I'm back from a company that fits out catheter labs and sells complete X-ray rooms to hospitals from its catalogue. It needs a floor-mounted C-arm angiography stand, to carry an X-ray tube and detector round a patient on a table. Volume is 300 a year. This is a premium product: safety and smooth running come before price.

**Given by them**
- Tube 36 kg, collimator 10.5 kg, flat detector 9 kg.
- Their control software drives seven axes.
- The table puts the beam centre 1,070 mm above the floor.
- Power, coolant and data come from a ceiling outlet at 2,660 mm. The floor is concrete.

**What it must do**
- Place the beam centre at any distance from 0.8 to 1.7 m from the floor fixing.
- Tilt the beam at least 115° each way round the patient's long axis, and at least 40° toward head and feet.
- Sweep round the long axis at 50°/s for 3D runs.
- Change the tube-to-detector distance by at least 250 mm.
- Turn detector and collimator at least 120° each way, to keep the picture upright.
- Leave 800 mm free from beam to stand, at beam height along the table's centreline.
- Weigh no more than 650 kg, and pull no floor anchor with more than 15 kN.
- Stop when a part facing the patient is pushed with 50 N.
- Hold every position when power fails, yet let staff swing it off the patient.

It's wiped with disinfectant every day, and saline and blood get spilled on it. IEC 60601-1 and IEC 60601-2-43 apply.

We'd build it in our own machine shop. Large dedicated tools won't pay back at this volume, and final assembly is done by a few fitters with hand tools, so nothing may depend on matched sets of parts.

# The design

The hard part is a long overhang that has to fold up small. I start at the beam and work back to the floor.

With the focus 750 mm below the beam centre, the 164 mm tube housing reaches down to 887 mm. An inner radius of 925 mm for the C clears it by 38 mm and gives more than the 800 mm of free depth. The C's section, a carriage, a roll bearing and half a column then put the column's axis 1,330 mm from the beam.

A single floor pivot would fix the beam's distance, so it can't cover 0.8 to 1.7 m. A floor rail would need 0.9 m of open track where blood and saline land. An industrial robot for this load and reach usually weighs about a tonne. I take a swivel arm with a second vertical axis at its end. Folded, the beam stands at 1,330 mm less the arm's length, so 0.8 m needs an arm of at least 530 mm. I choose 625. With the column turning 160° each way from folded, the beam reaches from 705 to 1,929 mm.

The seven axes are floor swivel, column turn, roll, slide of the C, detector lift, detector turn and collimator turn.

**240 kg, 1.5 m from the floor bearing**

My mass budget is 170 kg for floor plate, bearing and arm, 150 for the column, 65 for the carriage, 140 for the C with tube, 35 for lift and detector, and 10 for hoses: 570 kg. Stretched out, the floor bearing sees (240 x 1.5 + 150 x 0.63 + 30 for the arm) x 9.81 = 4.8 kN m. A crossed-roller ring of 210 x 380 mm takes this as 2 x 4.8 / 0.297 = 32 kN, plus a little for weight, against 281 kN static. Two smaller rings, 160 x 295 mm and 173 kN, serve column and roll, where the overhang is about 2 kN m.

The arm is a ductile-iron sand casting. A welded box would put its seams where the bending peaks, at the floor boss. A casting lets the 18 mm side walls fall toward the nose and close round that boss. I estimate its peak stress near 125 MPa, still to be tested. The column is five laser-cut steel plates, welded; its bearing faces and the roll drive's seat are milled afterwards, so welding distortion doesn't matter.

Stopping the swivel sets its drive. Inertia is about 240 x 1.5² + 150 x 0.63² = 600 kg m². From 23°/s in 0.25 s that asks 600 x 0.40 / 0.25 = 960 N m. A 140 N m gear motor with a 20-tooth pinion on 140 teeth gives 930 N m after losses, and 1.6 times that briefly. The column uses the same motor and pinion on 104 teeth.

**Sliding and rolling the C**

The C spans 150° and is an aluminium extrusion, bent and then milled about one centre. Its section is roughly 7,600 mm², so it weighs some 52 kg. The same section in steel adds 100 kg and breaks the mass limit. Aluminium can't carry rollers directly, so four 8 mm spring-steel wires lie in milled slots. Sixteen grooved rollers run on them, eight of them eccentric to take out play. With the C rolled to 90°, 175 kg hangs about 0.9 m out: 1.55 kN m over the 150 mm between wires is 10.3 kN, or 2.6 kN on each of four rollers if they share it evenly. Each is rated at 18.

To drive the slide I consider a curved steel rack. At 30 x 20 mm it would weigh 12 kg, and it needs grease above a patient. Two T10 belts, 25 mm wide, lie dry on the C's back instead. The worst imbalance, an estimated 560 N m, pulls 0.55 kN at the belt; either belt is good for 2.7. The motor's 105 N m becomes about 1,400 N m at the C. Its brake holds 4 x 50 x 14.2 = 2,840.

Roll carries the unbalanced C, up to an estimated 700 N m. A 250 N m gear motor on a 4:1 gear stage gives 950. At 60°/s it turns at 10 x 4 x 70 = 2,800 rpm. The 6 N m brake holds 6 x 70 x 4 = 1,680 N m, or 420 at the pinion. The swivel's 8 x 7 key would see about 400 MPa there, so this pinion sits on a spline.

The lift runs on two profile rails with a 16 x 5 ball screw: 1,000 N against 343 N of weight. A second brake sits on the screw itself and holds 0.5 x 2π / 0.005 = 628 N, so a broken belt drops nothing. Detector and collimator turn on slim ring bearings, each with a 3 N m gear motor and a 6.7:1 gear pair. An overrun would tear their leads, so a rib under each gear meets a dowel at 137°; the drive's peak of 30 N m puts 0.35 kN on it.

**Fourteen lines across a rolling joint**

High voltage, coolant, power and data all cross the roll axis. Twisting them inside the column would mean 130° over some 220 mm, nearly 600°/m. They lie side by side on a drum of 65 mm radius instead, fed from a hanging loop. The thickest, 14 mm, flex at 70 mm or more, five diameters, and none of them twists. The detector's two leads lie in two and a half turns round a core, for the same reason. Of the fourteen lines across the roll, four end in the carriage; a 92 mm hose carries the other ten round to the lift housing.

**Touching the patient**

The detector's face and the collimator cone float on sprung pins with 8 mm of travel, and a switch at each pin opens after about 1 mm. Four springs of 7.5 N plus the face's own weight make about 40 N. Near the patient, the buyer's software has to hold speed to 100 mm/s, which isn't agreed yet; from that I expect a stop in 4 mm. Sensing edges lie along the bracket's sides, the detector's rim, the cone's foot and the carriage's lower lip.

**Built by hand, 300 times a year**

Covers are 3 mm ABS, thermoformed over single-sided tools; injection tools of that size wouldn't pay. This asks for 2° of draft on most upright walls, and for edges and openings cut by router. The carriage body is sand-cast aluminium. Plates are laser-cut and finished on the mill. Gears are hobbed. Only the coil's small housing and core are moulded. Whether the C's extrusion die and the patterns of both castings pay back isn't worked out.

No parts come in matched sets, though the fitter picks a shim for each track roller. An eccentric sleeve under the swivel, column and roll drives moves each pinion 0.4 mm each way, so a fitter sets the mesh with a lever. The roller plates, the tube and its port plate each get one dowel in a hole and one in a slot.

Assembly goes upward: floor plate, arm, column, carriage. The C, with tube fitted, is then turned into the rollers, and lift and detector follow. At up to 140 kg it needs a hoist, still to be chosen. The covers of arm, tube and detector go on along the way, most others last. They unscrew for service; four of the five amplifiers stand on the column's rear panel.

**Against the brief**

- Beam distance: met, 705 to 1,929 mm.
- Tilt: met, 130° each way round the long axis, and 42° and 45° on the two sides of the slide.
- Sweep: met by gearing, 60°/s.
- Tube-to-detector change: met, 300 mm.
- Detector and collimator turn: met, 135° each way.
- Free depth: met, 925 mm. At 55° of slide the lift's small hose would swing into that line about half a metre from the beam, so that side ends at 42°. With the lift at its lowest, the hose's middle lies 552 mm from the beam centre, 50.4° above the line; at 42° its underside passes 552 x sin 8.4° - 25 = 56 mm over it. The detector itself isn't counted, as it is lowered to the patient.
- Beam height: met, 1,070 mm.
- Ceiling outlet: a hose runs from it to the column's top; its slack over the whole floor range, and its twist of up to 276° from the pose drawn, are to be tested.
- Mass: met by my budget, 570 of 650 kg; the changes below must fit in the 80 left.
- Anchors: seven on a 620 mm circle share the static moment at 4 x 4.8 / (7 x 0.62) = 4.4 kN. With tipping and emergency stops I estimate 11 kN; to be tested.
- Contact force: about 40 N at the detector's face, and 3 x 7.5 = 23 N at the cone, give or take its weight. Both, and the sensing edges, are to be tested. Missed on the C, the lift housing and the tube's covers, which have no sensor. They need pressure-sensitive pads that trip below 50 N; how those on the C and the tube's covers pass the carriage has to be worked out.
- Power failure: holding is met by rating, with a brake on every axis. A battery in the room's control cabinet opens those of swivel and column, which bear no weight; the push needed is to be tested.
- Disinfectant, spills and both standards: to be tested. The detector's sixteen air slots face up, so a baffle must first keep fluid off its electronics.
- Smooth running: not shown; play in the gears and shake in a 3D run have to be measured.
- Price: not costed.

Some weak spots remain. The arm alone lets the beam centre sag by an estimated 2.6 mm, which calibration must take out. The C's end cap passes the arm's cover at about 5 mm, less under load. It could crush a foot or hand there, so the software has to let it pass at 100 mm/s at most. It also needs sensing edges on the faces that lead into the gap; none fits inside it. As the C rolls upright, the cap also comes down to 1,070 - 970 - 63 = 37 mm over the floor and can trap a foot, which needs a guard of its own. At full roll and full slide together, the hose can brush the arm's cover, so its loop needs a guide. The swivel, column and roll axes have no hard stops and rely on absolute encoders. An overrun could tear high-voltage and coolant lines, so each needs a fixed stop just past its range. Roll and slide each hang on one gear unit. If one breaks, the C swings at the patient: each needs a second brake past it, holding over 700 N m at the roll gear and 560 / 14.2 = 39 N m at the slide's pulley.

**A C that can still strike, trap or fall**

Seven changes aren't in the model below yet: the pads, the edges at the gap, the foot guard, the hose's guide, the detector's baffle, the stops of swivel, column and roll, and the second brakes. Where they go, what the stops have to absorb and how the leads run has to be worked out. All seven hold up its release. The lines across the roll are ordered in a flexing grade that allows these bends.

design.py (build123d, millimetres) builds the pieces and their assembly, and ends with product, the parts list, where each made piece names the folder of its shop programs. Its other words: bodies: what moves as one, the first standing still; joins: how the copies of a body hold; joints: a tree, each at 0 in the pose drawn; stops: copies that meet at the end of a range; couples: gears, screws, belts and cables; springs: their two ends; cables: drawn only; order: each copy with the way it comes from, and how far; show: about six seconds of the product at work; stands: false if it is held, hung or bolted down; mounted: what a wall, door or bench holds; yearly: how many are made in a year; spec: the ratings, loads, sizes and flows of such a product; drives: what moves each axis; tools: tool points with their payload; unit: two parts of one bought reducer or screw. Part 1 of 6:

FILE: design.py
"""Floor-mounted robotic C-arm angiography stand with seven driven axes."""

import math
from functools import cache
from typing import NamedTuple

from build123d import *


# ---------------------------------------------------------------- axes
ISO_Z = 1070  # isocentre and roll axis above the floor
REACH = 1330  # column axis to isocentre
ARM = 625  # floor axis to column axis
SWIVEL = 15.5  # swivel arm against the plane of the C
DETECTOR_TURN = 30  # detector and collimator against the plane of the C
ROLL_RANGE = 130  # each way
LIFT_DOWN, LIFT_UP = 80, 220  # focus to detector 900 to 1200
CEILING = (-745, 125, 2660)

COLUMN = Pos(-REACH, 0, 0)  # column pieces: origin on the floor under the column axis
SWIVEL_ARM = COLUMN * Rot(0, 0, SWIVEL)  # arm pieces: the same origin, x toward the floor axis
FLOOR = SWIVEL_ARM * Pos(ARM, 0, 0)
ISO = Pos(0, 0, ISO_Z)  # carriage, C and lift pieces: origin at the isocentre
DETECTOR = ISO * Rot(0, 0, DETECTOR_TURN)

# ---------------------------------------------------------------- covers, thermoformed over raised tools
WALL = 3
DRAFT = 2  # upright walls lean by it
APRON = 20  # a skin runs on so far past its trim line
SEAM = 0.5  # half the gap between two covers; the deep ones are parted on the middle plane
SEAL = 1.25  # a sealing strip in a seam, before it is squeezed

ARM_HALF, ARM_TOP, ARM_RIM, ARM_EDGE, ARM_LEAN = 182, 260, 24, 9, 16
DOME_R, DOME_KNEE = 362, 58
DOME_LEDGE = (562, 248, 168)  # centre along the arm, radius, height
DOME_NOSE = (300, 350)  # centre and radius of the top's front edge
ARM_SEAM = ((20, ARM_TOP - 14), (222, ARM_RIM))
KICK_LINE, KICK_T = ((-220, 96), (100, 96, 60), (205, 57, 60), (312, 57)), 2.5
FLOOR_BUMPER = (27, 15, 5)  # lower edge, height, thickness

COLUMN_HALF, COLUMN_FRONT_R, COLUMN_CREASE_R, COLUMN_EDGE = 180, 1246, 1550, 10
COLUMN_RIDGE, COLUMN_SLOPE = (-185, 1260), 28
COLUMN_BACK = ((200, -266), (475, -314), (750, -345), (1025, -352), (1300, -342))  # height, x of the back
COLUMN_CORNER_Y, COLUMN_CORNER_R = 134, 55
COLUMN_HEM = ((290, 472), (50, 334), (-70, 313), (-330, 294))
COLLAR_R, COLLAR_X, HUB_OPENING = 130, 94, 124
GROOVE_R, GROOVE_DEPTH = 3, 0.8
COLUMN_GROOVES = (((150, 564), (23, 522), (-134, 497), (-275, 490)), ((168, 520), (20, 457), (-106, 420), (-262, 394)))
SKIRT_HALF, SKIRT_LOW, SKIRT_HIGH = 167, 264, 448
SKIRT_NOSE, SKIRT_BACK = (172, 218), -264

CARRIAGE_TOP, CARRIAGE_BOTTOM = 7.2, -29.8  # degrees about the isocentre, up from the roll axis
CARRIAGE_NOSE = 6.2  # the top falls to this angle at the lip; at full slide the lift housing stays 200 away
CARRIAGE_HALF, CARRIAGE_LIP = 170, 122
CARRIAGE_BACK_R, CARRIAGE_STEP_R, CARRIAGE_LIP_R, CARRIAGE_FRONT_R = 1231, 986, 964, 933
CARRIAGE_GROOVES = (-23.7, -25.7)
C_WAY_R, C_WAY_HALF, HOOD_WAY_R = 1021, 89, 1029  # the room that the covers leave for the C

POD_TOP, POD_SEAM, POD_FLOOR, POD_TAIL = -685, -716, -930, -478
POD_PLAN = ((-560, 96, 0), (-375, 106, 300), (-66, 286, 170), (122, 286, 125), (188, 0, 500))  # x, half width, corner radius
POD_ROOF = ((-600, -842), (-285, POD_TOP))
POD_KEEL = ((-600, -812), (-60, POD_FLOOR))
POD_SEAM_LINE = ((-520, -797), (-445, -792), (-290, POD_SEAM))
POD_SHOULDER, POD_BILGE, POD_SLOT = 30, 95, (94, 84)
GUARD_TRAVEL = 8  # cone and detector face give way by it
CONE = ((164, POD_TOP + GUARD_TRAVEL), (162, -645), (136, -548), (79, -452))  # radius, height
CONE_RING, CONE_LIPS, LID_COLLAR = (29, 5), 12, (153, 12)  # height, thickness; height of its lower lip; radius, height

HOOD_HALF, HOOD_BULGE, HOOD_FRONT, HOOD_BACK, HOOD_LOW = 107, 135, -196, -421, 572
HOOD_CORE = ((HOOD_FRONT, 1072, 11), (-300, 1072, 12), (-323, 1048, 10), (-380, 1018, 100), (-403, 979, 5), (HOOD_BACK, 978, 11), (HOOD_BACK, 745, 20), (-383, 670, 150), (-317, 609, 30), (-276, 540, 12), (HOOD_FRONT, 540, 12))  # x, z, corner radius
HOOD_BULGE_LINE = ((-223, 1056), (-310, 1036), (-383, 978), (-408, 860), (-394, 735), (-320, 636), (-223, 590))
BRACKET_HALF, BRACKET_BACK, BRACKET_TOP, BRACKET_STEP, BRACKET_LOW = 105, -191, 852, (-172, 416), 350
BRACKET_CURVE = ((-124, BRACKET_TOP), (-110, 740), (-81, 623), (-31, 534), (17, 482), (60, 447))
DRUM_R, DRUM_LOW, DRUM_TOP = 124, 338, 420
DETECTOR_SIZE, DETECTOR_CORNER, DETECTOR_DRAFT = (378, 430), 34, 10
DETECTOR_LOW, DETECTOR_SEAM, DETECTOR_TOP, NECK_R, NECK_TOP = 185, 244, 322, 121, 335
BUMPER_HEIGHT, BUMPER_T = 33, 3
END_CAP = ((0, 63), (52, 63), (180, -55))  # along the tangent, outward from the C's middle line
END_CAP_HALF = 92
OUTLET = ((147, 0), (92, 0), (90, -24), (83, -28), (63, -128))  # ceiling outlet: radius, height
GRID_SLOT, GRID_NOTCH = (284, 202, 6), 4.5  # length, height, gap; how much lower its two ends reach
HOOD_GROOVE, BRACKET_GROOVE = (-206, 600, 730), (-162, 640, 846)  # x, from, to

# ---------------------------------------------------------------- slewing rings and gearing
# bore, outside, width, rollers' circle, holes, inner hole circle, thread, outer hole circle, counterbore, its depth
FLOOR_RING = (210, 380, 40, 297.3, 16, 240, 12, 350, 20, 13)
STAND_RING = (160, 295, 35, 227.5, 12, 184, 10, 270, 17.5, 10.8)
IMAGE_RING = (80, 165, 22, 124, 10, 97, 5, 148, 9.5, 5.4)
PILOT, FIT, RING_FIT = 3, 0.05, 0.25  # depth of a centring recess; play of a turned spigot, and of the large milled ones
MODULE, BACKLASH = 3, 0.03  # taken off each tooth
SLEEVE_D, SLEEVE_LENGTH, SLEEVE_THROW = 92, 16, 0.8  # an eccentric sleeve under each turning drive sets its mesh
LEVER, LEVER_SWING, LEVER_WAY = (81, 14, 4), 32, (8.5, 4.3)  # its lever: reach, width, thickness; degrees each way; half width and depth of its recess
FLOOR_TEETH, COLUMN_TEETH, ROLL_TEETH, PINION_TEETH = 140, 104, 80, 20
IMAGE_MODULE, IMAGE_TEETH, IMAGE_PINION_TEETH = 1.5, 120, 18
GEAR_WIDTH, PINION_WIDTH, PINION_REACH = 25, 32, 23
PINION_HUB, KEY_LENGTH = (40, 6), 36
DRIVE_FLANGE, DRIVE_BOLTS, DRIVE_PILOT, DRIVE_SHAFT, KEYWAY = 130, 52, 80, 25, 15.8
DRIVE_CUBE, SPLINE, ROLL_PINION_HUB = 90, (8, 32, 36, 6), 48  # spline ISO 14: count, bore, outside, width

# ---------------------------------------------------------------- floor plate and swivel arm
PLATE_D, PLATE_T, ANCHORS, ANCHOR_CIRCLE = 724, 20, 7, 620
FLOOR_RING_Z = PLATE_T - PILOT
ARM_FOOT, ARM_DECK, ARM_PARTING, ARM_PAD = 53, (88, 104), 96, 107
ARM_FRAME_HALF, ARM_WALL, TOWER_R, TOWER_TOP = 155, 18, 117, 241
ARM_WALL_FALL = ((ARM - 150, TOWER_TOP), (ARM + ARM_FRAME_HALF, 120))  # x, z: the walls fall toward the nose, where they meet
BOSS_TOP_R = ARM_FRAME_HALF - ARM_WALL / 2  # over the deck the boss runs into the walls
BOSS_SEAT = (133, 3)  # faced for the screws' heads: radius, corner radius
STOCK, CAST_DRAFT, CAST_FILLET = 4, 1.2, 3
COLUMN_RING_Z = TOWER_TOP - PILOT
TOWER_HOLE, TOWER_LANES = 32, {"swivel motor": (10, 0, 6), "swivel sensor": (5, 6, -6.5), "arm earth": (5, -6, -6.5)}  # diameter, place in the gland
TREAD_X, TREAD_HALF, TREAD_T, TREAD_POSTS = 162, 168, 8, ((200, 330, 460), 146)
SWIVEL_PINION_X = ARM - MODULE * (FLOOR_TEETH + PINION_TEETH) / 2

# ---------------------------------------------------------------- column frame
HUB_D, HUB_BORE, HUB_LAND, HUB_SPIGOT, COLUMN_HUB, ROLL_HUB = 240, 130, 212, STAND_RING[0] - FIT, 32, 43
HUB_MOUTH = 2  # chamfer of the bores that cables run in
FRAME_T, SIDE_T, SIDE_Y, FRONT_HALF = 20, 12, 128, 150
FOOT_SEAT, ROLL_PAD = (HUB_D + 4, 1), (200, 2)  # faced after welding, for the column's hub and the roll drive: width, depth
FOOT_Z = COLUMN_RING_Z + STAND_RING[2] + COLUMN_HUB - FOOT_SEAT[1]
FOOT_TOP = FOOT_Z + FRAME_T
FRONT_X, REAR_X, SIDE_TOP = 23, -200, 1180
ROLL_RING_X = FRONT_X + FRAME_T - PILOT
ROLL_GEAR_LENGTH, BULKHEAD_X, BULKHEAD_Z, ROLL_SENSOR_REACH = 54, -40, (853, 1002), 5
COLUMN_PINION_X = -MODULE * (COLUMN_TEETH + PINION_TEETH) / 2
ROLL_PINION_Z = ISO_Z - MODULE * (ROLL_TEETH + PINION_TEETH) / 2
PANEL_T, PANEL_Z, PANEL_SHELF, PANEL_SHELF_HALF = 3, (570, 1222), 120, 58
PANEL_WING, PANEL_WING_Z, PANEL_WING_BEND = 80, (975, 1025), 110
AMPLIFIER, AMPLIFIER_PLACES = (55, 150, 85), ((-40, 665), (40, 665), (-40, 865), (40, 865))
BOARD, BOARD_HOLES, BOARD_Z = (200, 90), [(x, y) for x in (-95, 0, 95) for y in (-40, 40)], 1012
BOARD_PLUGS = {"cabinet": (28, 33), "column": (65, -33), "C": (70, 33), "carriage": (-45, 35)}
BIG_HOSE, SMALL_HOSE = 92, 50  # the corrugations are left smooth
ELBOW_R, ELBOW_BORE, MAGNET = 52, 76, (20, 5.5)
ELBOW_FLANGE, ELBOW_SCREWS, ELBOW_HOLE = (102, 132, 8), ((25, 57), (25, -57), (-12, 57), (-12, -57)), 96
GUARD_X, GUARD_HALF, GUARD_FLOOR, GUARD_GAP = (-230, -150), 56, 3, 2.5
LUG_T, LUG_END = 1.7, (18, 0, 2.75)
CLIP_WALL, CLIP_LEGS, CLIP_REACH, CLIP_WIDTH = 2.3, 1.8, 8, 12
PANEL_WINDOWS, TRIM = (((0, 1118), (120, 100, 25)), ((-98, 765), (50, 110, 18)), ((98, 765), (50, 110, 18))), (4, 1.5)  # place and size; lap and wall of their trims
WRAP_R, WRAP_T, WRAP_SPAN, WRAP_RIM = 65, 3, 2 * ROLL_RANGE + 5, 13  # the drum on which the roll winds its lines: radius, sheet, angle, height of its rims
WRAP_LIP, WRAP_FLATS, WRAP_LUG, WRAP_CIRCLE = (38, 70), (4, 16), (16, 0.4), 178  # radius and angle; the flats before and after the lip; width, and play at its tip
ROW_X, ROW_GAP, ROW_CLAMP, ROW_BASE, ROW_SCREW = -118, 1, (12, 150, 22), 2, 70  # the lines lie in one row, with a clamp on the drum and one on the column
ROW_CLAMP_Z, ROW_POST, ROW_LOOP_Z = 715, 50, 610  # the column's clamp and its studs; centre of the loop that hangs under the roll drive

# ---------------------------------------------------------------- carriage and C
CARRIAGE_X = ROLL_RING_X + STAND_RING[2] + ROLL_HUB - REACH
BODY_HALF, BODY_WALL, BODY_FLANGE, BODY_Z, BODY_R = 90, 20, (22, 102), 120, (1030, 1212)
BODY_END, BODY_SEAT_END, BODY_WEB = -28.7, -26.5, (-6, 12)
CHEEK_T, CHEEK_R, CHEEK_WEB, CHEEK_HOLE = 20, (938, 1040), (-1178, -45), 80
CHEEK_BOLT_R, CHEEK_DOWEL_R = (1074, 1104, 1134, 1164), 1046
SLIDE_DRIVE_R, SLIDE_DRIVE_AT = 1095, -19
ROLLERS = ((3.4, 1), (0.6, -1), (-2.2, 1), (-5, -1), (-18, -1), (-20.8, 1), (-23.6, -1), (-26.4, 1))  # angle; 1 runs on the outer wire, -1 on the inner
ROLLER_D, ROLLER_WAIST, ROLLER_WIDTH, ROLLER_STUD, ROLLER_SHIM, ECCENTRIC = 42, 38, 18, 16, 0.5, 1  # the shims are picked to bring each groove onto its wire
TRACK_GUARD, TRACK_GUARD_AT, TRACK_GUARD_BOLT = (12, 39, 27), (5.2, -28.2), 11
SLIDE_BUFFER, SLIDE_BUFFER_STUD = (20, 25), (6, 10)  # on each track guard
CARRIAGE_EDGE, CARRIAGE_EDGE_Y, CARRIAGE_EDGE_LEAD = (90, 25, 10), 103, 32  # sensing edges under the carriage's lips
CARRIAGE_SCREW_R, CARRIAGE_SCREW_AT = 1012, (5.7, -12.2, -28.2)
C_INNER, C_MID, C_OUTER, C_HALF, C_WEB = 925, 970, 1014, 85, 60
C_LEDGES, C_TOP, C_BOTTOM = (945, 992), 66.5, -83.5
WIRE_D, WIRE_Y, WIRE_R = 8, 75, (944, 993)
WIRE_BED = WIRE_D - 0.05
C_PORTS, C_DOWELS = ((-26, 46), (-26, -46), (26, 46), (26, -46)), (-38, 36)
C_HOLES, C_HOLE_DEPTH = {"Tube gland": (50, -75.5), "Collimator gland": (32, -72)}, 20  # the tube's lines leave here, and their plugs pass: diameter, angle
GLAND_GRIP, GLAND_WALL = (-4, 10), 3  # about the C's inner face
GLAND_LINES = {  # diameter, and place along the C and across it
    "Tube gland": {"anode": (14, -8, -8), "cathode": (14, -8, 8), "flow": (11, 7, -8), "return": (11, 7, 8)},
    "Collimator gland": {"stator": (8, -5, -5), "collimator motor": (5, -5, 5), "collimator": (7, 4, 4), "cone guard": (4, 5, -5)},
}
SCALE_Y, SCALE_T, SCALE_ENDS = (-82, -66), 5, (-82, 64.6)
BELT_Y, BELT_WIDTH, BELT_T, BELT_BACK, BELT_PITCH = (18, 45), 25, 4.5, 2, 10  # two belts T10 on the C's back; either holds it alone
SLIDE_PULLEY_TEETH, IDLER_D, IDLER_SPREAD, IDLER_Y = 45, 60, 5.7, (15, 73)
BELT_TOOTH, BELT_PLAY, BELT_SQUEEZE, BELT_SEAT_R, BELT_CLAMP_Y = 3.5, 0.05, 0.2, 1012, 44  # a tooth's width at its tip, and its play on each flank
CLAMP_HALF, CLAMP_T, CLAMP_BASE, CLAMP_WAY, CLAMP_SCREW_Y = 38, 12, 4, 26.3, 32  # the base lies under the teeth; the way is half the channel
CLAMP_TEETH, CLAMP_SCREWS, CLAMP_DOWEL = 7, (7, 29), 18  # the upper ends are fixed
RACK_TEETH, RACK_HEAD, RACK_EYE, RACK_T, JACK_Z = 6, 26, 8, 8.2, 4.5  # each lower end lies in a rack that its own screw draws
TAKE_UP, TENSIONER_WALL, TENSIONER_SCREWS, TENSIONER_DOWEL = 16, 8, (-40, 5, 45), 25
STOP_AT, STOP_SPAN, STOP_SEAT, WASHER_T = (52, -78), 3, 12, 1.6  # 25 from the buffers at full slide; they meet 1.5 degrees later, before any cover
BAND_ENDS = (-76.4, 50.4)
END_BLOCK, END_WINDOW, SIDE_PLATE_T = (-80, BELT_SEAT_R - C_MID, 62, 50), (58, 64), 20  # inward, outward, half width, thickness
END_BLOCK_BOLTS, END_BLOCK_DOWELS = ((0, 14), (0, 36), (-62, 14), (-62, 36)), ((-44, 25), (14, 25))

# ---------------------------------------------------------------- tube and collimator
FOCUS, TUBE_Z, TUBE_D, TUBE_HALF, TUBE_LUG = -750, -805, 164, 235, (102, -820)
TUBE_DOWEL_X, TUBE_SEAT_X, PORT_DOWEL = 117, 127, (45, -82)  # the tube's maker sets the focus to its dowel holes
ROTOR_PLATE_T, ROTOR_LAND, IMAGE_GEAR_TOP, IMAGE_LOAD_CIRCLE = 16, 2, 43, 160
IMAGE_STOP = (86.2, 41, 3)  # a dowel in the fixed plate meets a rib under the gear 2 degrees past the range: its radius; the rib's half angle and lower edge
IMAGE_PINION_X = -IMAGE_MODULE * (IMAGE_TEETH + IMAGE_PINION_TEETH) / 2
PORT_Z, PORT_BOLTS = POD_TOP - WALL, (45, 100)
CONE_SCREW_AT, CONE_SCREW_Z, CONE_PIN_AT, CONE_CARRIER = (90, 210, 330), -627.5, (0, 120, 240), (121, 141)
GUARD_PIN, GUARD_HEAD, GUARD_HOLE, GUARD_T = 8, (23, 3), 8.5, 12
GUARD_SPRING, SWITCH_OFFSET, SWITCH_LENGTH, JUNCTION = (0.9, 10.8, 52), 9.5, 25, (60, 18, 14)  # wire, outside, fitted length
COIL_DRUM_R, COIL_DRUM_Z, COIL_DRUM_HOLE, COIL_R, SNOUT = 115, (24, 106), 180, 102, (58, 50, 26)  # the snout's outside, bore and reach under the port plate's top
TAIL_HALF, TAIL_AT, TAIL_SPAN, TAIL_ROOF_X = 40, -65, (-61, -67.5), (-446, -408)

# ---------------------------------------------------------------- lift and detector
RAIL_X, RAIL_Y, RAIL_PITCH, RUNNER_Z, RUNNER_LENGTH = -250, 72, 60, (704, 808), 61.4
RAIL_Z = (RUNNER_Z[0] - RUNNER_LENGTH / 2 - LIFT_DOWN, 1060)
SLIDE_X, SLIDE_T, SLIDE_HALF, SLIDE_Z = RAIL_X + 28, 15, 89, (426, 840)
BRIDGE_X, BRIDGE_Z, BRIDGE_NOSE = (-326, -224), (995, 1015), (-248, 53)
LIFT_SCREW, LIFT_MOTOR, LIFT_LEAD = (-244, 28), (-279, -29.4), 5
NUT_BLOCK_Z, SCREW_END, SCREW_JOURNAL, LIFT_SHAFT = (730, 760), 633, 12, 10
BRAKE_D, BRAKE_LENGTH, BRAKE_JOURNAL, BRAKE_SCREWS = 40, 36, 8, 32
PULLEY_Z, PULLEY_WIDTH, PULLEY_TEETH, LIFT_BELT_PITCH = 1030, 14, (24, 16), 5
RAIL_STOP_X, RAIL_STOP_T, BELT_SLACK = (-280, -230), 10, 2
TIE_AT, TIE_LEAN, TIE_HALF, TIE_HOSE_Y, TIE_LEAD_Y = (-308, 779), 30, 33, 20, 55
SMALL_AMPLIFIER, AMPLIFIER_HOLE, BUSH_WALL = (-364, -256, 700, 756, 38), (-288, 819, 44), 2
PLUGS, SOCKET_ROWS, SOCKET_PITCH = {12: (15, 40, 8), 8: (10, 30, 6)}, {12: 28, 8: 10}, 21  # by their thread: outside, length and depth of the nut; their rows' height over the plate
SOCKETS = {12: ("stop loop", "collimator motor", "48 V", "detector motor", "lift motor"), 8: ("cone guard", "right edge", "left edge", "detector guard", "lift brake")}
LIFT_CABLE_HOLE, SLIDE_HOSE = (-303, 915), (-28, 465)
HOOD_SCREW_X, HOOD_SCREW_Z, HOOD_NOTCH = -214, (942, 640), (76, 769)
GUSSET_Y, GUSSET_T, GUSSET_BACK, GUSSET_FOOT, ROTATOR_Z = 60, 12, (428, 545), (-160, -66), 362
TRAY, TRAY_T, PANEL_BOX, PANEL_LUG = (310, 372), 8, (300, 340), (120, 178, 281)
PANEL_LOW, PANEL_TOP = 212, 285
GRID_RAIL_LOW, GUARD_BAR, DETECTOR_PINS = DETECTOR_LOW + WALL + GUARD_TRAVEL, (20, 330), (162, 150)
FAN, FAN_AT, VENT, VENTS = (60, 15, 57, 50), (36, 148), (4, 44), (16, 8)  # side, depth, bore, screws' pitch; a slot's size; count and pitch
CARRIAGE_ELBOW = (-1110, 30)
COIL_FLOOR, COIL_START, COIL_TURNS, COIL_PITCH = ROTATOR_Z + ROTOR_PLATE_T, 250, 2.5, 9.6  # the detector's leads are coiled on the rotator plate
COIL_LEADS = {"panel": (9, 62, (-6, -5)), "detector guard": (4, 54, (7, -3))}  # diameter, radius of its turns, place in the core's gland
HOUSING_R, HOUSING_HEIGHT, HOUSING_WALL, HOUSING_MOUTH = 81, 35, 2, (198, 217, 14)  # inside; the mouth's angles and height
HOUSING_FLANGE, HOUSING_CIRCLE, HOUSING_SCREWS, HOUSING_PEGS, PEG = (102, 124, 2.5), 188, (-112, 0, 112), (-80, 80), (4.5, 3, 4)  # radius, angle each way, thickness; a peg's hole, length and diameter
CORE_R, CORE_NOTCH, CORE_CIRCLE, CORE_POST, CORE_GAP = 42, (64, 136, 393), 52, 60, 1.5  # the notch's angles and floor; the gap under the housing's roof
CORE_GLAND, CORE_GLAND_Z, TRAY_HOLE = (32, 12), 353, 36
CUP_DRAFT, NECK_DRAFT = 3, 1  # walls and notches of housing and core; the core's neck

SLOT_TRAVEL = 0.5  # a dowel in a slot may lie so far off its place, each way
SLIP = {6: 6.02, 8: 8.05}  # reamed holes that slip over a pair of pressed dowels
PITCH = {3: 0.5, 4: 0.7, 5: 0.8, 6: 1, 8: 1.25, 10: 1.5, 12: 1.75}
CLEARANCE = {3: 3.4, 4: 4.5, 5: 5.5, 6: 6.6, 8: 9, 10: 11, 12: 13.5}
CAP_HEAD = {3: 5.5, 4: 7, 5: 8.5, 6: 10, 8: 13, 10: 16, 12: 18}
BUTTON_HEAD = {3: 5.7, 4: 7.6, 5: 9.5, 6: 10.5, 8: 14}
X, Y, Z = Vector(1, 0, 0), Vector(0, 1, 0), Vector(0, 0, 1)
UP, DOWN = (Align.CENTER, Align.CENTER, Align.MIN), (Align.CENTER, Align.CENTER, Align.MAX)


# ---------------------------------------------------------------- helpers
def tan(degrees):
    return math.tan(math.radians(degrees))


def polar(radius, degrees):
    return radius * math.cos(math.radians(degrees)), radius * math.sin(math.radians(degrees))


def orbit(radius, degrees):
    """x, z of a place on the C's side of the isocentre, so many degrees above the roll axis."""
    x, z = polar(radius, degrees)
    return -x, z


def block(x0, x1, y0, y1, z0, z1):
    return Solid.make_box(abs(x1 - x0), abs(y1 - y0), abs(z1 - z0), Plane((min(x0, x1), min(y0, y1), min(z0, z1))))


def rod(d, start, way, length):
    return Solid.make_cylinder(d / 2, length, Plane(start, z_dir=way))


def outline(*corners):
    """A face in XY through corners (x, y) or (x, y, radius)."""
    face = Face(Wire.make_polygon([c[:2] for c in corners]))
    for x, y, radius in (c for c in corners if len(c) > 2 and c[2]):
        face = face.fillet_2d(radius, [face.vertices().sort_by_distance((x, y, 0))[0]])
    return face if face.normal_at().Z > 0 else -face


def rounded(width, height, radius):
    return outline(*((i * width / 2, j * height / 2, radius) for i, j in ((1, 1), (-1, 1), (-1, -1), (1, -1))))


def half_round(r):
    """A half disc on y < 0, whose sides run on with draft for the apron."""
    x, y = polar(r, -DRAFT)
    end = x + (APRON - y) * tan(DRAFT)
    return Face(Wire([Edge.make_three_point_arc((-x, y), (0, -r), (x, y)), *Wire.make_polygon([(x, y), (end, APRON), (-end, APRON), (-x, y)], close=False).edges()]))


def disc(d):
    return Face(Wire.make_circle(d / 2))


def inset(face, amount):
    """The face with its edge moved inward."""
    if not amount:
        return face
    moved = Face(face.outer_wire().offset_2d(-amount, Kind.INTERSECTION))
    return moved if moved.normal_at().dot(face.normal_at()) > 0 else -moved


def tapered(face, height, draft):
    """A prism from an outline on z = 0, up or down, that narrows by the draft."""
    return Solid.extrude_taper(face if face.normal_at().Z > 0 else -face, (0, 0, height), draft) if height > 0 else tapered(face, -height, draft).mirror(Plane.XY)


def drafted(face, height, wall=0, draft=DRAFT):
    """A prism that has this outline on z = 0, runs on for the apron below it, and narrows upward."""
    return Pos(0, 0, -APRON) * tapered(inset(face, wall - APRON * tan(draft)), height + APRON - wall, draft)


def across(face, y0, y1):
    """A side outline (x, z) drawn out from y0 to y1."""
    return Solid.extrude(Plane.XZ.offset(-y0) * face, (0, y1 - y0, 0))


def prism(opening):
    face, plane, length = opening
    return plane * Solid.extrude(face, (0, 0, length))


def shell(skin, keep, *openings):
    """The wall between a skin and the same skin set in by the wall, within the box that the forming leaves."""
    with BuildPart() as cover:
        add(skin(0))
        add(skin(WALL), mode=Mode.SUBTRACT)
        add(keep, mode=Mode.INTERSECT)
        for opening in openings:
            add(opening, mode=Mode.SUBTRACT)
    return cover.part


def on_skin(skin, start, way):
    """The place where a line meets a skin, with z pointing out of it."""
    point, normal = min(skin.find_intersection_points(Axis(start, way)), key=lambda hit: (hit[0] - Vector(start)).length)
    return Plane(point, z_dir=normal).location


def groove(points):
    """The round-bottomed cut that a ball mill leaves along these centre points."""
    path = Edge.make_spline(points)
    with BuildPart() as cut:
        with BuildSketch(Plane(path @ 0, z_dir=path % 0)):
            Circle(GROOVE_R)
        sweep(path=path)
    return cut.part


def left_of(solid):
    return solid.mirror(Plane.XZ)


def seat(point, way):
    return Plane(point, z_dir=way).location


def circle_of(plane, d, count, start=0):
    return [plane.location * Pos(*polar(d / 2, start + 360 * k / count)) for k in range(count)]


def square_of(place, x, y):
    return [place * Pos(i * x, j * y) for i, j in ((1, 1), (-1, 1), (-1, -1), (1, -1))]


def both_sides(seats):
    """Each place on the right, then its mirror image on the left."""
    flip = lambda v: Vector(v.X, -v.Y, v.Z)
    return [*seats, *(seat(flip(s.position), flip(s.z_axis.direction)) for s in seats)]


def on_orbit(radius, degrees, y=0):
    """A place about the isocentre: z points outward, x along the arc toward the detector."""
    x, z = orbit(radius, degrees)
    return Plane((x, y, z), x_dir=(z, 0, -x), z_dir=(x, 0, z)).location


def inside_edges(part):
    """The edges of a solid at which two faces meet in an inside corner."""
    found = []
    for face in part.faces():
        for edge in face.edges():
            p, out = edge @ 0.5, face.normal_at(edge @ 0.5)
            if edge.length > 1 and any(part.is_inside(p + out * 0.3 + out.cross(edge % 0.5) * k) for k in (-0.5, 0.5)) and edge not in found:
                found.append(edge)
    return found


def swung(face, first, last):
    """A section (radius, y) swung about the isocentre between two angles."""
    return Solid.revolve(Rot(0, 180 + first, 0) * face, last - first, Axis.Y)


def band(r0, r1, y0, y1):
    return outline((r0, y0), (r1, y0), (r1, y1), (r0, y1))


def ring_sector(inner, outer, z0, z1, first, last):
    """Part of a ring about z, between two angles."""
    return Solid.revolve(Rot(0, 0, first) * (Plane.XZ * band(inner, outer, z0, z1)), last - first, Axis.Z)


def turned(*profile):
    """A half section (radius, z) turned about z."""
    return Solid.revolve(Plane.XZ * outline(*profile), 360, Axis.Z)


def drill(seats, d, depth, start=0):
    """Holes from start to depth under each seat, in the part that is being built."""
    with Locations(*(s * Pos(0, 0, -start) for s in seats)):
        Cylinder(d / 2, depth - start, align=DOWN, mode=Mode.SUBTRACT)


def tap(seats, d, depth, start=0):
    """Blind threads, with the core hole three pitches deeper."""
    drill(seats, d, depth, start)
    drill(seats, d - PITCH[d], depth + 3 * PITCH[d], start)


def tooth(module, teeth, angle):
    """The edges of one involute tooth and the gap after it, about that angle. The hob's root radius is left out"""
    pitch = module * teeth / 2
    base, tip, root = pitch * math.cos(math.radians(20)), pitch + module, pitch - 1.25 * module
    involute = lambda r: math.tan(math.acos(base / r)) - math.acos(base / r)
    half = lambda r: math.degrees((math.pi * module / 2 - BACKLASH) / (2 * pitch) + involute(pitch) - involute(max(r, base)))
    flank = (max(root, base), (max(root, base) + tip) / 2, tip)
    edges = []
    for side in (-1, 1):
        points = [polar(r, angle + side * half(r)) for r in flank]
        edges.append(Edge.make_three_point_arc(*points) if teeth < 200 else Edge.make_line(points[0], points[2]))
        if base > root:
            edges.append(Edge.make_line(polar(root, angle + side * half(root)), points[0]))
    edges.append(Edge.make_line(polar(tip, angle - half(tip)), polar(tip, angle + half(tip))))
    edges.append(Edge.make_line(polar(root, angle + half(root)), polar(root, angle + 360 / teeth - half(root))))
    return edges


def gear_face(module, teeth):
    face = Face(Wire([edge for k in range(teeth) for edge in tooth(module, teeth, 360 * k / teeth)]))
    return face if face.normal_at().Z > 0 else -face


def bent_strip(flat, angle, leg, t):
    """Side view of a sheet that comes along +x up to the origin, on y = 0 to t, and bends toward +y with an inner radius of t."""
    turn = lambda r, a, s=0: (r * math.sin(math.radians(a)) + s * math.cos(math.radians(a)), 2 * t - r * math.cos(math.radians(a)) + s * math.sin(math.radians(a)))
    with BuildSketch() as strip:
        with BuildLine():
            for r in (t, 2 * t):
                ThreePointArc(turn(r, 0), turn(r, angle / 2), turn(r, angle))
            Polyline(turn(t, angle), turn(t, angle, leg), turn(2 * t, angle, leg), turn(2 * t, angle))
            Polyline(turn(t, 0), (-flat, t), (-flat, 0), turn(2 * t, 0))
        make_face()
    return strip.face()


# ---------------------------------------------------------------- skins: wall = 0 gives the outside, wall = WALL the inside
def arm_body(top, wall, low=ARM_RIM - APRON):
    """The arm's flanks, and its round end, which overhangs."""
    plans = []
    for z in (low, top):
        half, x = ARM_HALF + (ARM_TOP - z) * tan(DRAFT) - wall, (ARM_RIM - z) * tan(ARM_LEAN)
        flanks = Wire.make_polygon([(x, -half, z), (860, -half, z), (860, half, z), (x, half, z)], close=False)
        plans.append(Wire([Edge.make_three_point_arc((x, half, z), (x - half, 0, z), (x, -half, z)), *flanks.edges()]))
    return Solid.make_loft(plans, ruled=True)


@cache
def arm_skin(wall):
    """Swivel arm with the dome over the floor bearing, whose slope lets the C pass."""
    centre, radius, ledge = DOME_LEDGE
    with BuildPart() as dome:
        with BuildSketch(Plane.XY.offset(ARM_RIM - APRON - wall)):
            with Locations(Pos(ARM, 0) * Rot(0, 0, 180)):
                Circle(DOME_R - wall + APRON * tan(DRAFT))
        with BuildSketch(Plane.XY.offset(DOME_KNEE - wall * 0.6)):
            with Locations(Pos(ARM, 0) * Rot(0, 0, 180)):
                Circle(DOME_R - wall - (DOME_KNEE - ARM_RIM) * tan(DRAFT))
        with BuildSketch(Plane.XY.offset(ledge - wall)):
            with Locations(Pos(centre, 0) * Rot(0, 0, 180)):
                Circle(radius - wall * 0.4)
        loft(ruled=True)
        fillet([e for e in dome.edges() if e.is_closed and e.center().Z > ARM_RIM], 14 - wall)
    with BuildPart() as nose:
        for share in (-0.2, 1.1):
            with BuildSketch(Plane.XY.offset(ledge - wall + share * (ARM_TOP - ledge))):
                with Locations(Pos(centre - 2 + share * (DOME_NOSE[0] - centre), 0) * Rot(0, 0, 180)):
                    Circle(radius - 4 + share * (DOME_NOSE[1] - radius) - wall * 0.4)
        loft(ruled=True)
        add(block(-400, 500, -300, 300, -50, ARM_TOP + 5))
    with BuildPart() as arm:
        add(arm_body(ARM_TOP - wall, wall))
        add(nose.part, mode=Mode.INTERSECT)
        crest = [e for e in arm.edges() if e.bounding_box().min.Z > ARM_TOP - wall - 1 or (e.bounding_box().min.X > 560 and e.bounding_box().size.Z > 50 and abs(e.center().Y) > 150)]
        fillet(crest, ARM_EDGE - wall)
        add(dome.part)
        fillet([e for e in arm.edges() if is_arm_root(e, dome.part, wall)], 5 + wall)
    return arm.part


def is_arm_root(edge, dome, wall):
    """Edges where the arm rises from the dome's ledge."""
    p = edge @ 0.5
    return p.X < DOME_LEDGE[0] + DOME_LEDGE[1] - 12 and abs(p.Y) > ARM_HALF - 5 and abs(abs(p.Y) - ARM_HALF - (ARM_TOP - p.Z) * tan(DRAFT) + wall) < 0.05 and p.Z > ARM_RIM - APRON + 1 and dome.shell().distance_to(p) < 0.05


@cache
def kick_skin(wall):
    """The strip lies on the arm's flanks, so its inside is their outside."""
    return arm_body(KICK_LINE[0][1] + APRON - wall, (wall / WALL - 1) * KICK_T)


def column_plan(z, back, wall):
    crease = REACH - math.sqrt(COLUMN_CREASE_R**2 - (z - ISO_Z) ** 2)
    plan = outline((480, 2 * APRON), (back - 2, 2 * APRON), (back + 8, -COLUMN_CORNER_Y, COLUMN_CORNER_R), (crease, -COLUMN_HALF, 60), (480, -COLUMN_HALF))
    return Pos(0, 0, z) * inset(plan, wall)


@cache
def column_skin(wall):
    """The right half of the column. Its front and its crease are arcs about the isocentre."""
    x, z = COLUMN_RIDGE
    with BuildSketch() as side:
        add(outline((400, z - (400 - x) * tan(CARRIAGE_TOP)), (x, z, 30), (x - 250, z - 250 * tan(COLUMN_SLOPE)), (x - 250, 275), (400, 275)))
        with Locations((REACH, ISO_Z)):
            Circle(COLUMN_FRONT_R, mode=Mode.SUBTRACT)
        fillet(side.vertices().sort_by(Axis.Y)[-3:].sort_by(Axis.X)[-1], 19)
    with BuildPart() as column:
        loft([column_plan(height, back, wall) for height, back in COLUMN_BACK])
        add(Plane.XZ * drafted(side.face(), COLUMN_HALF + 20, wall), mode=Mode.INTERSECT)
        fillet([e for e in column.edges() if e.center().Y < -20 and is_column_edge(e, wall)], COLUMN_EDGE - wall)
        collar = Solid.make_loft([(Plane((COLLAR_X - back, 0, ISO_Z), x_dir=-Z, z_dir=X) * half_round(COLLAR_R + back / tan(30) - 2 * wall)).outer_wire() for back in (19, -2)], ruled=True)
        add(collar.split(Plane((COLLAR_X - wall, 0, 0), z_dir=(-1, tan(1.2), 0))) & block(0, 200, -200, 200, 0, ISO_Z + COLLAR_R + 14 - wall))
        split(bisect_by=Plane.XZ.offset(-APRON + 2))
    return column.part


def is_column_edge(edge, wall):
    """Edges where the column's side meets its front and its top."""
    if edge.bounding_box().size.Y > 120:
        return False
    for p in (edge @ 0, edge @ 1):
        x, z = COLUMN_RIDGE
        under_top = z - (p.X - x) * tan(CARRIAGE_TOP if p.X > x else -COLUMN_SLOPE) - p.Z
        if under_top > 20 and math.hypot(p.X - REACH, p.Z - ISO_Z) > COLUMN_FRONT_R + 15:
            return False
    return True


@cache
def skirt_skin(wall):
    """The right half of the skirt under the column."""
    plans = []
    for z in (SKIRT_LOW - APRON, SKIRT_HIGH + APRON):
        nose = SKIRT_NOSE[0] + (SKIRT_NOSE[1] - SKIRT_NOSE[0]) * (z - SKIRT_LOW) / (SKIRT_HIGH - SKIRT_LOW)
        plan = outline((nose + 2, 2 * APRON), (SKIRT_BACK - 2, 2 * APRON), (SKIRT_BACK + 6, -126, 55), (-50, -SKIRT_HALF, 60), (nose - 8, -SKIRT_HALF, 148))
        plans.append(Pos(0, 0, z) * inset(plan, wall))
    with BuildPart() as skirt:
        loft(plans, ruled=True)
    return skirt.part

def carriage_wedge():
    """The corners (x, z) of the carriage's top and bottom, drawn on past its front and its back."""
    nose, back = Vector(orbit(CARRIAGE_FRONT_R, CARRIAGE_NOSE)), Vector(orbit(CARRIAGE_BACK_R, CARRIAGE_TOP))
    return [*(tuple(nose + (back - nose) * share)[:2] for share in (-0.3, 1.5)), orbit(1400, CARRIAGE_BOTTOM), orbit(850, CARRIAGE_BOTTOM)]


@cache
def carriage_skin(wall):
    """The right half of the carriage: a stepped section swung about the isocentre."""
    section = outline((-CARRIAGE_BACK_R - 1, 2 * APRON), (-CARRIAGE_BACK_R + 5, -CARRIAGE_HALF, 9), (-CARRIAGE_STEP_R, -CARRIAGE_HALF, 12), (-CARRIAGE_LIP_R, -CARRIAGE_LIP, 6), (-CARRIAGE_FRONT_R, -CARRIAGE_LIP, 8), (-CARRIAGE_FRONT_R + 5, 2 * APRON))
    grow = CARRIAGE_HALF * tan(DRAFT)
    wedge = inset(outline(*carriage_wedge()), -grow)
    with BuildPart() as carriage:
        revolve(Rot(0, -35, 0) * inset(section, wall), Axis.Y, 47)
        add(Plane.XZ * drafted(wedge, CARRIAGE_HALF + 20, wall), mode=Mode.INTERSECT)
        ends = [f for f in carriage.faces().filter_by(GeomType.PLANE) if abs(f.normal_at().Z) > 0.5]
        fillet([e for f in ends for e in f.edges() if e.center().Y < APRON - 1], 7 - wall)
    return carriage.part


def pod_plan():
    return outline(*POD_PLAN, *((x, -y, r) for x, y, r in POD_PLAN[-2::-1]))


@cache
def pod_lid_skin(wall):
    """Upper tube cover: flat under the cone, running down to the C at its tail."""
    roof = outline(POD_ROOF[0], (*POD_ROOF[1], 200), (300, POD_TOP), (300, -1000), (POD_ROOF[0][0], -1000))
    with BuildPart() as lid:
        add(Pos(0, 0, POD_SEAM - 150) * drafted(inset(pod_plan(), -150 * tan(DRAFT)), 220, wall))
        add(across(inset(roof, wall), -400, 400), mode=Mode.INTERSECT)
        fillet([e for e in lid.edges() if e.center().Z > POD_SEAM - 150 and (e @ 0 - e @ 1).length > 0 and min((e @ 0).Z, (e @ 1).Z) > POD_SEAM - 150 and (e @ 0).Y * (e @ 1).Y > -1 or e.bounding_box().min.X > 150 and e.bounding_box().min.Z > POD_SEAM], POD_SHOULDER - wall)
        with BuildSketch(Plane.XY.offset(POD_TOP - 2 * WALL)):
            Circle(LID_COLLAR[0] - wall)
        extrude(amount=LID_COLLAR[1] + 2 * WALL - wall, taper=DRAFT + 1)  # keeps fluids out of the collimator's hole
        fillet(lid.faces().sort_by(Axis.Z)[-1].edges(), 7 - wall)
    return lid.part


@cache
def coil_drum_skin(wall):
    low, high = COIL_DRUM_Z
    r = COIL_DRUM_R - wall
    with BuildPart() as drum:
        add(turned((0, low + wall), (r, low + wall, 5 - wall), (r + (high + APRON - low) * tan(DRAFT), high + APRON), (0, high + APRON)))
    return drum.part


@cache
def pod_tub_skin(wall):
    """Lower tube cover: round-bottomed, its two flanks closing in on the C."""
    keel = outline(POD_KEEL[0], (*POD_KEEL[1], 500), (300, POD_FLOOR), (300, -600), (POD_KEEL[0][0], -600))
    with BuildPart() as tub:
        add(Pos(0, 0, POD_SEAM + 20) * Rot(180, 0, 0) * drafted(inset(pod_plan(), -20 * tan(DRAFT)), 260, wall))
        add(across(inset(keel, wall), -400, 400), mode=Mode.INTERSECT)
        fillet([e for e in tub.edges() if e.bounding_box().max.Z < POD_SEAM and ((e @ 0).Y * (e @ 1).Y > -1 or e.center().X > 150)], POD_BILGE - wall)
    return tub.part


@cache
def cone_skin(wall):
    (r0, z0), knee, belly, (r1, z1) = CONE
    with BuildSketch() as section:
        with BuildLine():
            Polyline((-r1, z1), (r1, z1))
            ThreePointArc((r1, z1), belly, knee)
            Polyline(knee, (r0 + 1, z0 - APRON - WALL), (-r1, z0 - APRON - WALL), (-r1, z1))
        make_face()
        fillet(section.vertices().sort_by_distance((r1, z1, 0))[0], 10)
    with BuildPart() as cone:
        with BuildSketch(Plane.XZ):
            add(Face(Wire([Edge.make_three_point_arc(e @ 0, e @ 0.5, e @ 1) if e.geom_type == GeomType.CIRCLE else e for e in inset(section.face(), wall).edges()])))
            split(bisect_by=Plane.YZ)
        revolve(axis=Axis.Z)
    return cone.part


@cache
def hood_skin(wall):
    """The right half of the lift housing: a core with a D-shaped bulge on its side."""
    with BuildSketch() as bulge_line:
        with BuildLine():
            ThreePointArc(*HOOD_BULGE_LINE[:3])
            ThreePointArc(*HOOD_BULGE_LINE[2:5])
            ThreePointArc(*HOOD_BULGE_LINE[4:])
            Line(HOOD_BULGE_LINE[6], HOOD_BULGE_LINE[0])
        make_face()
        fillet(bulge_line.vertices().group_by(Axis.X)[-1], 30)
        fillet([v for v in bulge_line.vertices() if v.X < -350], 80)
    with BuildPart() as bulge:
        rise = HOOD_BULGE - HOOD_HALF + 2 * WALL - wall
        loft([Pos(0, 0, HOOD_HALF - 2 * WALL + z) * inset(bulge_line.face(), wall - 1 + z * tan(14)) for z in (0, rise)], ruled=True)
        fillet(bulge.faces().sort_by(Axis.Z)[-1].edges(), 15 - wall)
    with BuildPart() as hood:
        add(drafted(outline(*HOOD_CORE), HOOD_HALF, wall, 1.5))
        fillet(hood.faces().sort_by(Axis.Z)[-1].edges(), 6.5 - wall)
        add(bulge.part)
    return Plane.XZ * hood.part


@cache
def bracket_skin(wall):
    """The right half of the detector bracket, with its drum."""
    back, front = BRACKET_BACK - APRON, BRACKET_CURVE[-1][0]
    with BuildSketch() as side:
        with BuildLine():
            ThreePointArc(*BRACKET_CURVE[:3])
            TangentArc(BRACKET_CURVE[2], BRACKET_CURVE[-1], tangent=Edge.make_three_point_arc(*BRACKET_CURVE[:3]) % 1)
            Polyline(BRACKET_CURVE[-1], (front, BRACKET_LOW), (BRACKET_STEP[0], BRACKET_LOW), BRACKET_STEP, (back, BRACKET_STEP[1]), (back, BRACKET_TOP), BRACKET_CURVE[0])
        make_face()
        fillet([v for v in side.vertices() if v.X > back + 1 and abs(v.Y - BRACKET_CURVE[2][1]) > 1 and v.Y != BRACKET_STEP[1]], 13)
        fillet(side.vertices().sort_by_distance((*BRACKET_STEP, 0))[0], 4)
    with BuildPart() as body:
        add(drafted(side.face(), BRACKET_HALF, wall))
        fillet([e for e in body.faces().sort_by(Axis.Z)[-1].edges() if e.center().X > back + 10], 7 - wall)
    with BuildPart() as drum:
        extrude(Pos(0, 0, DRUM_LOW - APRON) * half_round(DRUM_R - wall), DRUM_TOP - DRUM_LOW + APRON + 10, dir=Z)
        split(bisect_by=Plane((0, 0, DRUM_TOP + 2 - wall), z_dir=(0, -tan(DRAFT), 1)), keep=Keep.BOTTOM)
        fillet([e for e in drum.faces().sort_by(Axis.Z)[-1].edges() if e.center().Y < APRON - 1], 6 - wall)
    with BuildPart() as bracket:
        add(Plane.XZ * body.part)
        add(drum.part)
    return bracket.part


def detector_plan():
    return rounded(*(size - 2 * BUMPER_T for size in DETECTOR_SIZE), DETECTOR_CORNER)


@cache
def detector_top_skin(wall):
    with BuildPart() as top:
        add(Pos(0, 0, DETECTOR_SEAM) * drafted(detector_plan(), DETECTOR_TOP - DETECTOR_SEAM, wall, DETECTOR_DRAFT - 2))
        fillet(top.faces().sort_by(Axis.Z)[-1].edges(), 9 - wall)
        with BuildSketch(Plane.XY.offset(DETECTOR_TOP - wall)):
            Circle(NECK_R - wall)
        extrude(amount=NECK_TOP - DETECTOR_TOP, taper=DRAFT + 1)
        fillet(top.faces().sort_by(Axis.Z)[-1].edges(), 6 - wall)
    return top.part


@cache
def detector_bottom_skin(wall):
    with BuildPart() as bottom:
        add(Pos(0, 0, DETECTOR_SEAM) * Rot(180, 0, 0) * drafted(detector_plan(), DETECTOR_SEAM - DETECTOR_LOW, wall, DETECTOR_DRAFT))
        fillet(bottom.faces().sort_by(Axis.Z)[0].edges(), 8 - wall)
    return bottom.part


@cache
def end_cap_skin(wall):
    """Cap over the C's lower end: x runs along the tangent, z outward."""
    (t0, out), (t1, _), (t2, rim) = END_CAP
    side = outline((t0 - APRON - 10, out), (t1, out, 30), (t2 - 9, rim + 9, 14), (t2 - 5, rim - 42), (t0 - APRON - 10, rim - 42))
    with BuildPart() as cap:
        add(Pos(0, 0, rim) * drafted(outline((-60, -END_CAP_HALF), (300, -END_CAP_HALF), (300, END_CAP_HALF), (-60, END_CAP_HALF)), 150, wall, 1.2))
        add(across(inset(side, wall), -100, 100), mode=Mode.INTERSECT)
        fillet([e for e in cap.edges() if abs(e.center().Y) > 80 and e.bounding_box().max.Z > rim and e.center().X > -10], 12 - wall)
    return cap.part


@cache
def outlet_skin(wall):
    """Ceiling outlet: a flange, a collar and a cone."""
    (flange, _), (r1, _), collar, step, (r4, z4) = OUTLET
    section = outline((-r4, z4), (r4, z4, 7), (*step, 2), (*collar, 6), (r1, -WALL, 3), (flange + APRON, -WALL), (flange + APRON, APRON), (-r4, APRON))
    with BuildPart() as outlet:
        with BuildSketch(Plane.XZ):
            add(inset(section, wall))
            split(bisect_by=Plane.YZ)
        revolve(axis=Axis.Z)
    return outlet.part


# ---------------------------------------------------------------- places of the units
ROLL_AXIS = Plane((ROLL_RING_X, 0, ISO_Z), x_dir=Z, z_dir=X)  # the roll ring's rear face
SWIVEL_DRIVE = Pos(SWIVEL_PINION_X, 0, ARM_PAD)
TOWER_WAY = Plane((ARM_FRAME_HALF + 1, 0, 175), x_dir=Y, z_dir=X).location  # the swivel drive's cables leave the tower here
COLUMN_DRIVE = Pos(COLUMN_PINION_X, 0, FOOT_TOP)
ROLL_DRIVE = Plane((BULKHEAD_X + ROLL_PAD[1], 0, ROLL_PINION_Z), x_dir=-Z, z_dir=-X).location
SLIDE_DRIVE = on_orbit(SLIDE_DRIVE_R, SLIDE_DRIVE_AT, BODY_WEB[0]) * Rot(90, 0, 0)
SLIDE_PULLEY_R = SLIDE_PULLEY_TEETH * BELT_PITCH / math.tau - 0.92  # over the teeth
IDLER_R = C_OUTER + BELT_T + BELT_BACK + IDLER_D / 2 + 0.1
IDLERS = [on_orbit(IDLER_R, SLIDE_DRIVE_AT + k * IDLER_SPREAD, BODY_WEB[1]) * Rot(-90, 0, 0) for k in (-1, 1)]
CLAMP_LENGTH, RACK_LENGTH = CLAMP_TEETH * BELT_PITCH, RACK_HEAD + RACK_TEETH * BELT_PITCH
TENSIONER_LENGTH = TENSIONER_WALL + TAKE_UP + RACK_LENGTH
CLAMP_AT = on_orbit(BELT_SEAT_R, C_TOP, BELT_CLAMP_Y) * Rot(0, 0, 180)  # in both, x points the way that the belts leave
TENSIONER_AT = on_orbit(BELT_SEAT_R, C_BOTTOM + math.degrees(math.atan((TENSIONER_LENGTH / 2 + SEAM) / BELT_SEAT_R)), BELT_CLAMP_Y)
RACKS = [TENSIONER_AT * Pos(TENSIONER_WALL + TAKE_UP / 2 - TENSIONER_LENGTH / 2, y + BELT_WIDTH / 2 - BELT_CLAMP_Y) for y in BELT_Y]  # at half their take-up
C_GLANDS = {gland: on_orbit(C_INNER, angle) * Rot(180, 0, 0) for gland, (_, angle) in C_HOLES.items()}
ENTRIES = {name: C_GLANDS[gland] * Pos(x, -y) for gland, lines in GLAND_LINES.items() for name, (_, x, y) in lines.items()}
ON_SEAT = Pos(0, SLEEVE_THROW)  # from a drive's axis to that of its sleeve's seat
SENSORS = {"swivel": Pos(ARM + polar(MODULE * FLOOR_TEETH / 2, 150)[0], polar(MODULE * FLOOR_TEETH / 2, 150)[1], ARM_DECK[0] - 8), "column": Pos(*polar(MODULE * COLUMN_TEETH / 2, 148), FOOT_Z - 8), "roll": seat((BULKHEAD_X + FRAME_T + ROLL_SENSOR_REACH, *(v + o for v, o in zip(polar(MODULE * ROLL_TEETH / 2, -45), (0, ISO_Z)))), -X)}
TOP_END = on_orbit(C_MID, C_TOP) * Plane((0, 0, 0), x_dir=Z, z_dir=X).location  # z leaves the C along its tangent, x points outward
LOW_END = on_orbit(C_MID, C_BOTTOM) * Plane((0, 0, 0), x_dir=Z, z_dir=-X).location
END_CAP_AT = on_orbit(C_MID, C_BOTTOM) * Rot(0, 0, 180)
ROTATOR = Pos(0, 0, ROTATOR_Z) * Rot(180, 0, 0)  # z runs from the fixed plate toward what turns
PORT = Pos(0, 0, PORT_Z)
IMAGE_MOTOR = Pos(IMAGE_PINION_X, 0, -5)
TURN = Rot(0, 0, DETECTOR_TURN)
UNTURN = Rot(0, 0, -DETECTOR_TURN)
TAIL = on_orbit(C_INNER, TAIL_AT) * Rot(180, 0, 0)
PANEL_BACK = REAR_X - PANEL_T
SHELF_BEND = 90 + COLUMN_SLOPE
SHELF_START = Plane((REAR_X, 0, PANEL_Z[1]), x_dir=Z, z_dir=-Y)
WING_STARTS = [Plane((REAR_X, side * (SIDE_Y + SIDE_T), sum(PANEL_WING_Z) / 2), x_dir=side * Y, z_dir=side * Z) for side in (-1, 1)]
CUFF = SHELF_START.location * Pos(0, 2 * PANEL_T) * Rot(0, 0, SHELF_BEND) * Pos(PANEL_SHELF / 2 + 2, -2 * PANEL_T) * Rot(90, 0, 0)
AMPLIFIERS = [Plane((PANEL_BACK, y, z), x_dir=-Y, z_dir=-X).location for y, z in AMPLIFIER_PLACES]
BOARD_AT = Plane((PANEL_BACK - 10, 0, BOARD_Z), x_dir=-Y, z_dir=-X).location
TRIMS = [Plane.YZ.offset(PANEL_BACK).location * Pos(*at) for at, _ in PANEL_WINDOWS]
ELBOWS = [Plane((CARRIAGE_ELBOW[0], CARRIAGE_HALF, CARRIAGE_ELBOW[1]), x_dir=(0.64, 0, -0.77), z_dir=Y).location, Plane((LIFT_CABLE_HOLE[0], HOOD_BULGE, LIFT_CABLE_HOLE[1]), x_dir=(-0.83, 0, -0.56), z_dir=Y).location]
on_cheek = lambda radius, a, side: on_orbit(radius, a, side * BODY_HALF) * Rot(90 * side, 0, 0)  # z points toward the C, x along it
ROLLER_PLACES = {way: [on_cheek(WIRE_R[way > 0] - way * (WIRE_D + ROLLER_WAIST + 0.06) / 2, a, side) for side in (-1, 1) for a, w in ROLLERS if w == way] for way in (1, -1)}
TRACK_GUARDS = [on_cheek(sum(C_LEDGES) / 2, a, side) for side in (-1, 1) for a in TRACK_GUARD_AT]
on_guard = lambda way: seat((way * TRACK_GUARD[0] / 2, 0, BODY_HALF - WIRE_Y), way * X)
SLIDE_BUFFERS = [guard * on_guard(way) for guard, way in zip(TRACK_GUARDS, (1, -1, 1, -1))]
under_lip = on_skin(carriage_skin(0), on_orbit(CARRIAGE_FRONT_R + CARRIAGE_EDGE[0] / 2, CARRIAGE_BOTTOM - 3, -CARRIAGE_EDGE_Y).position, on_orbit(C_MID, CARRIAGE_BOTTOM - 3).x_axis.direction)
CARRIAGE_EDGES = [Plane(s.position, x_dir=on_orbit(C_MID, CARRIAGE_BOTTOM).z_axis.direction, z_dir=s.z_axis.direction).location for s in both_sides([under_lip])]
STOPS = [on_orbit(sum(C_LEDGES) / 2, a, side * C_WEB) * Rot(-90 * side, 0, 0) * Rot(0, 0, 90 + 90 * side) for a in STOP_AT for side in (-1, 1)]
HOOD_BLOCKS = [Plane((RAIL_X, side * (END_BLOCK[2] + SIDE_PLATE_T), z), x_dir=X, z_dir=side * Y).location for side in (-1, 1) for z in HOOD_SCREW_Z]
GUARD_Z = GUARD_SPRING[2]  # from a spring's foot to what it presses on
CONE_PINS = [PORT * Rot(0, 0, a) * Pos(sum(CONE_CARRIER) / 2, 0) * Rot(0, 0, 90 if a <= 180 else -90) for a in CONE_PIN_AT]  # at the foot; x points to its switch
FACE_PINS = [place * Rot(0, 0, math.copysign(90, place.position.Y)) for place in square_of(Pos(0, 0, DETECTOR_LOW + WALL), *DETECTOR_PINS)]
PINS = [ISO * place for place in CONE_PINS] + [DETECTOR * place for place in FACE_PINS]
AT_SWITCH, AT_SWITCH_NUT = Pos(SWITCH_OFFSET, 0, GUARD_Z + GUARD_T - 0.4), Pos(SWITCH_OFFSET, 0, GUARD_Z - 2.5) * Rot(0, 0, 30)
CONE_JUNCTION = PORT * Plane((-sum(CONE_CARRIER) / 2, 0, GUARD_Z), x_dir=Y, z_dir=-Z).location
FACE_JUNCTION = Pos(0, -100, DETECTOR_TOP - WALL - TRAY_T) * Rot(180, 0, 0)
FANS = [Pos(k * FAN_AT[0], FAN_AT[1], DETECTOR_TOP - WALL - TRAY_T) * Rot(180, 0, 0) for k in (-1, 1)]
BRAKE = Pos(*LIFT_SCREW, RAIL_Z[0])
TIE = Pos(TIE_AT[0], 0, TIE_AT[1]) * Rot(0, TIE_LEAN, 0)
MAGNETS = both_sides([seat((x, -COLUMN_HALF + WALL + 1.5, z), -Y) for x, z in ((-40, 680), (-60, 1120))])
SCREW_AT, LIFT_MOTOR_AT = Pos(*LIFT_SCREW), Pos(*LIFT_MOTOR, BRIDGE_Z[0])
PULLEYS = [Pos(*LIFT_SCREW, PULLEY_Z), Pos(*LIFT_MOTOR, PULLEY_Z + PULLEY_WIDTH) * Rot(180, 0, 0)]  # hubs up and down
BUFFERS = [Pos(LIFT_SCREW[0] - 15, LIFT_SCREW[1] + k * 19, BRIDGE_Z[0]) for k in (-1, 1)]
RAILS = [Plane((RAIL_X, side * RAIL_Y, 0), x_dir=Z, z_dir=X).location for side in (-1, 1)]
GRID_END = 150
GRID_MAGNETS = [seat((x, GRID_END, GRID_SLOT[1] + 2), Y) for x in (-105, -35, 35, 105)]
AMPLIFIER_BUSH = Plane((AMPLIFIER_HOLE[0], -END_BLOCK[2] - SIDE_PLATE_T, AMPLIFIER_HOLE[1]), x_dir=X, z_dir=-Y).location
SOCKET_PLACES = {name: Pos(sum(SMALL_AMPLIFIER[:2]) / 2 + (k - 2) * SOCKET_PITCH, -END_BLOCK[2] - SIDE_PLATE_T - SOCKET_ROWS[size], SMALL_AMPLIFIER[3] + 2) for size, names in SOCKETS.items() for k, name in enumerate(names)}
LIFT_MOTOR_LENGTH = 125
LIFT_MOTOR_SOCKET = seat((0, 0, -LIFT_MOTOR_LENGTH - 2), -Z)
SLIDE_CUFF, TIE_CUFF = seat((SLIDE_X, *SLIDE_HOSE), -X), TIE * seat((0, TIE_HOSE_Y, 0), -Z)
ANCHOR_PLACES = circle_of(Plane.XY.offset(PLATE_T), ANCHOR_CIRCLE, ANCHORS)
SCALE_HEAD = on_orbit(C_OUTER + SCALE_T + 8, -5, -BODY_HALF) * Rot(90, 0, 0)
BRACKET_EDGES = [Plane((BRACKET_BACK + 12, side * BRACKET_HALF, 565), x_dir=X, z_dir=side * Y).location for side in (-1, 1)]
CONE_LEAD = on_skin(cone_skin(0), (-300, 0, CONE[0][1] + 20), X)  # the sensing edges' leads go in under them
DETECTOR_LEAD = on_skin(detector_top_skin(0), (0, -300, DETECTOR_SEAM + 9), Y)
COLLIMATOR_WAY, CONE_WAY, COLLIMATOR_SOCKET = polar(COIL_R, 156), (-107, -75), seat((-79, -30, 118), -X)
FLOOR_RING_AT = FLOOR * Pos(0, 0, FLOOR_RING_Z)
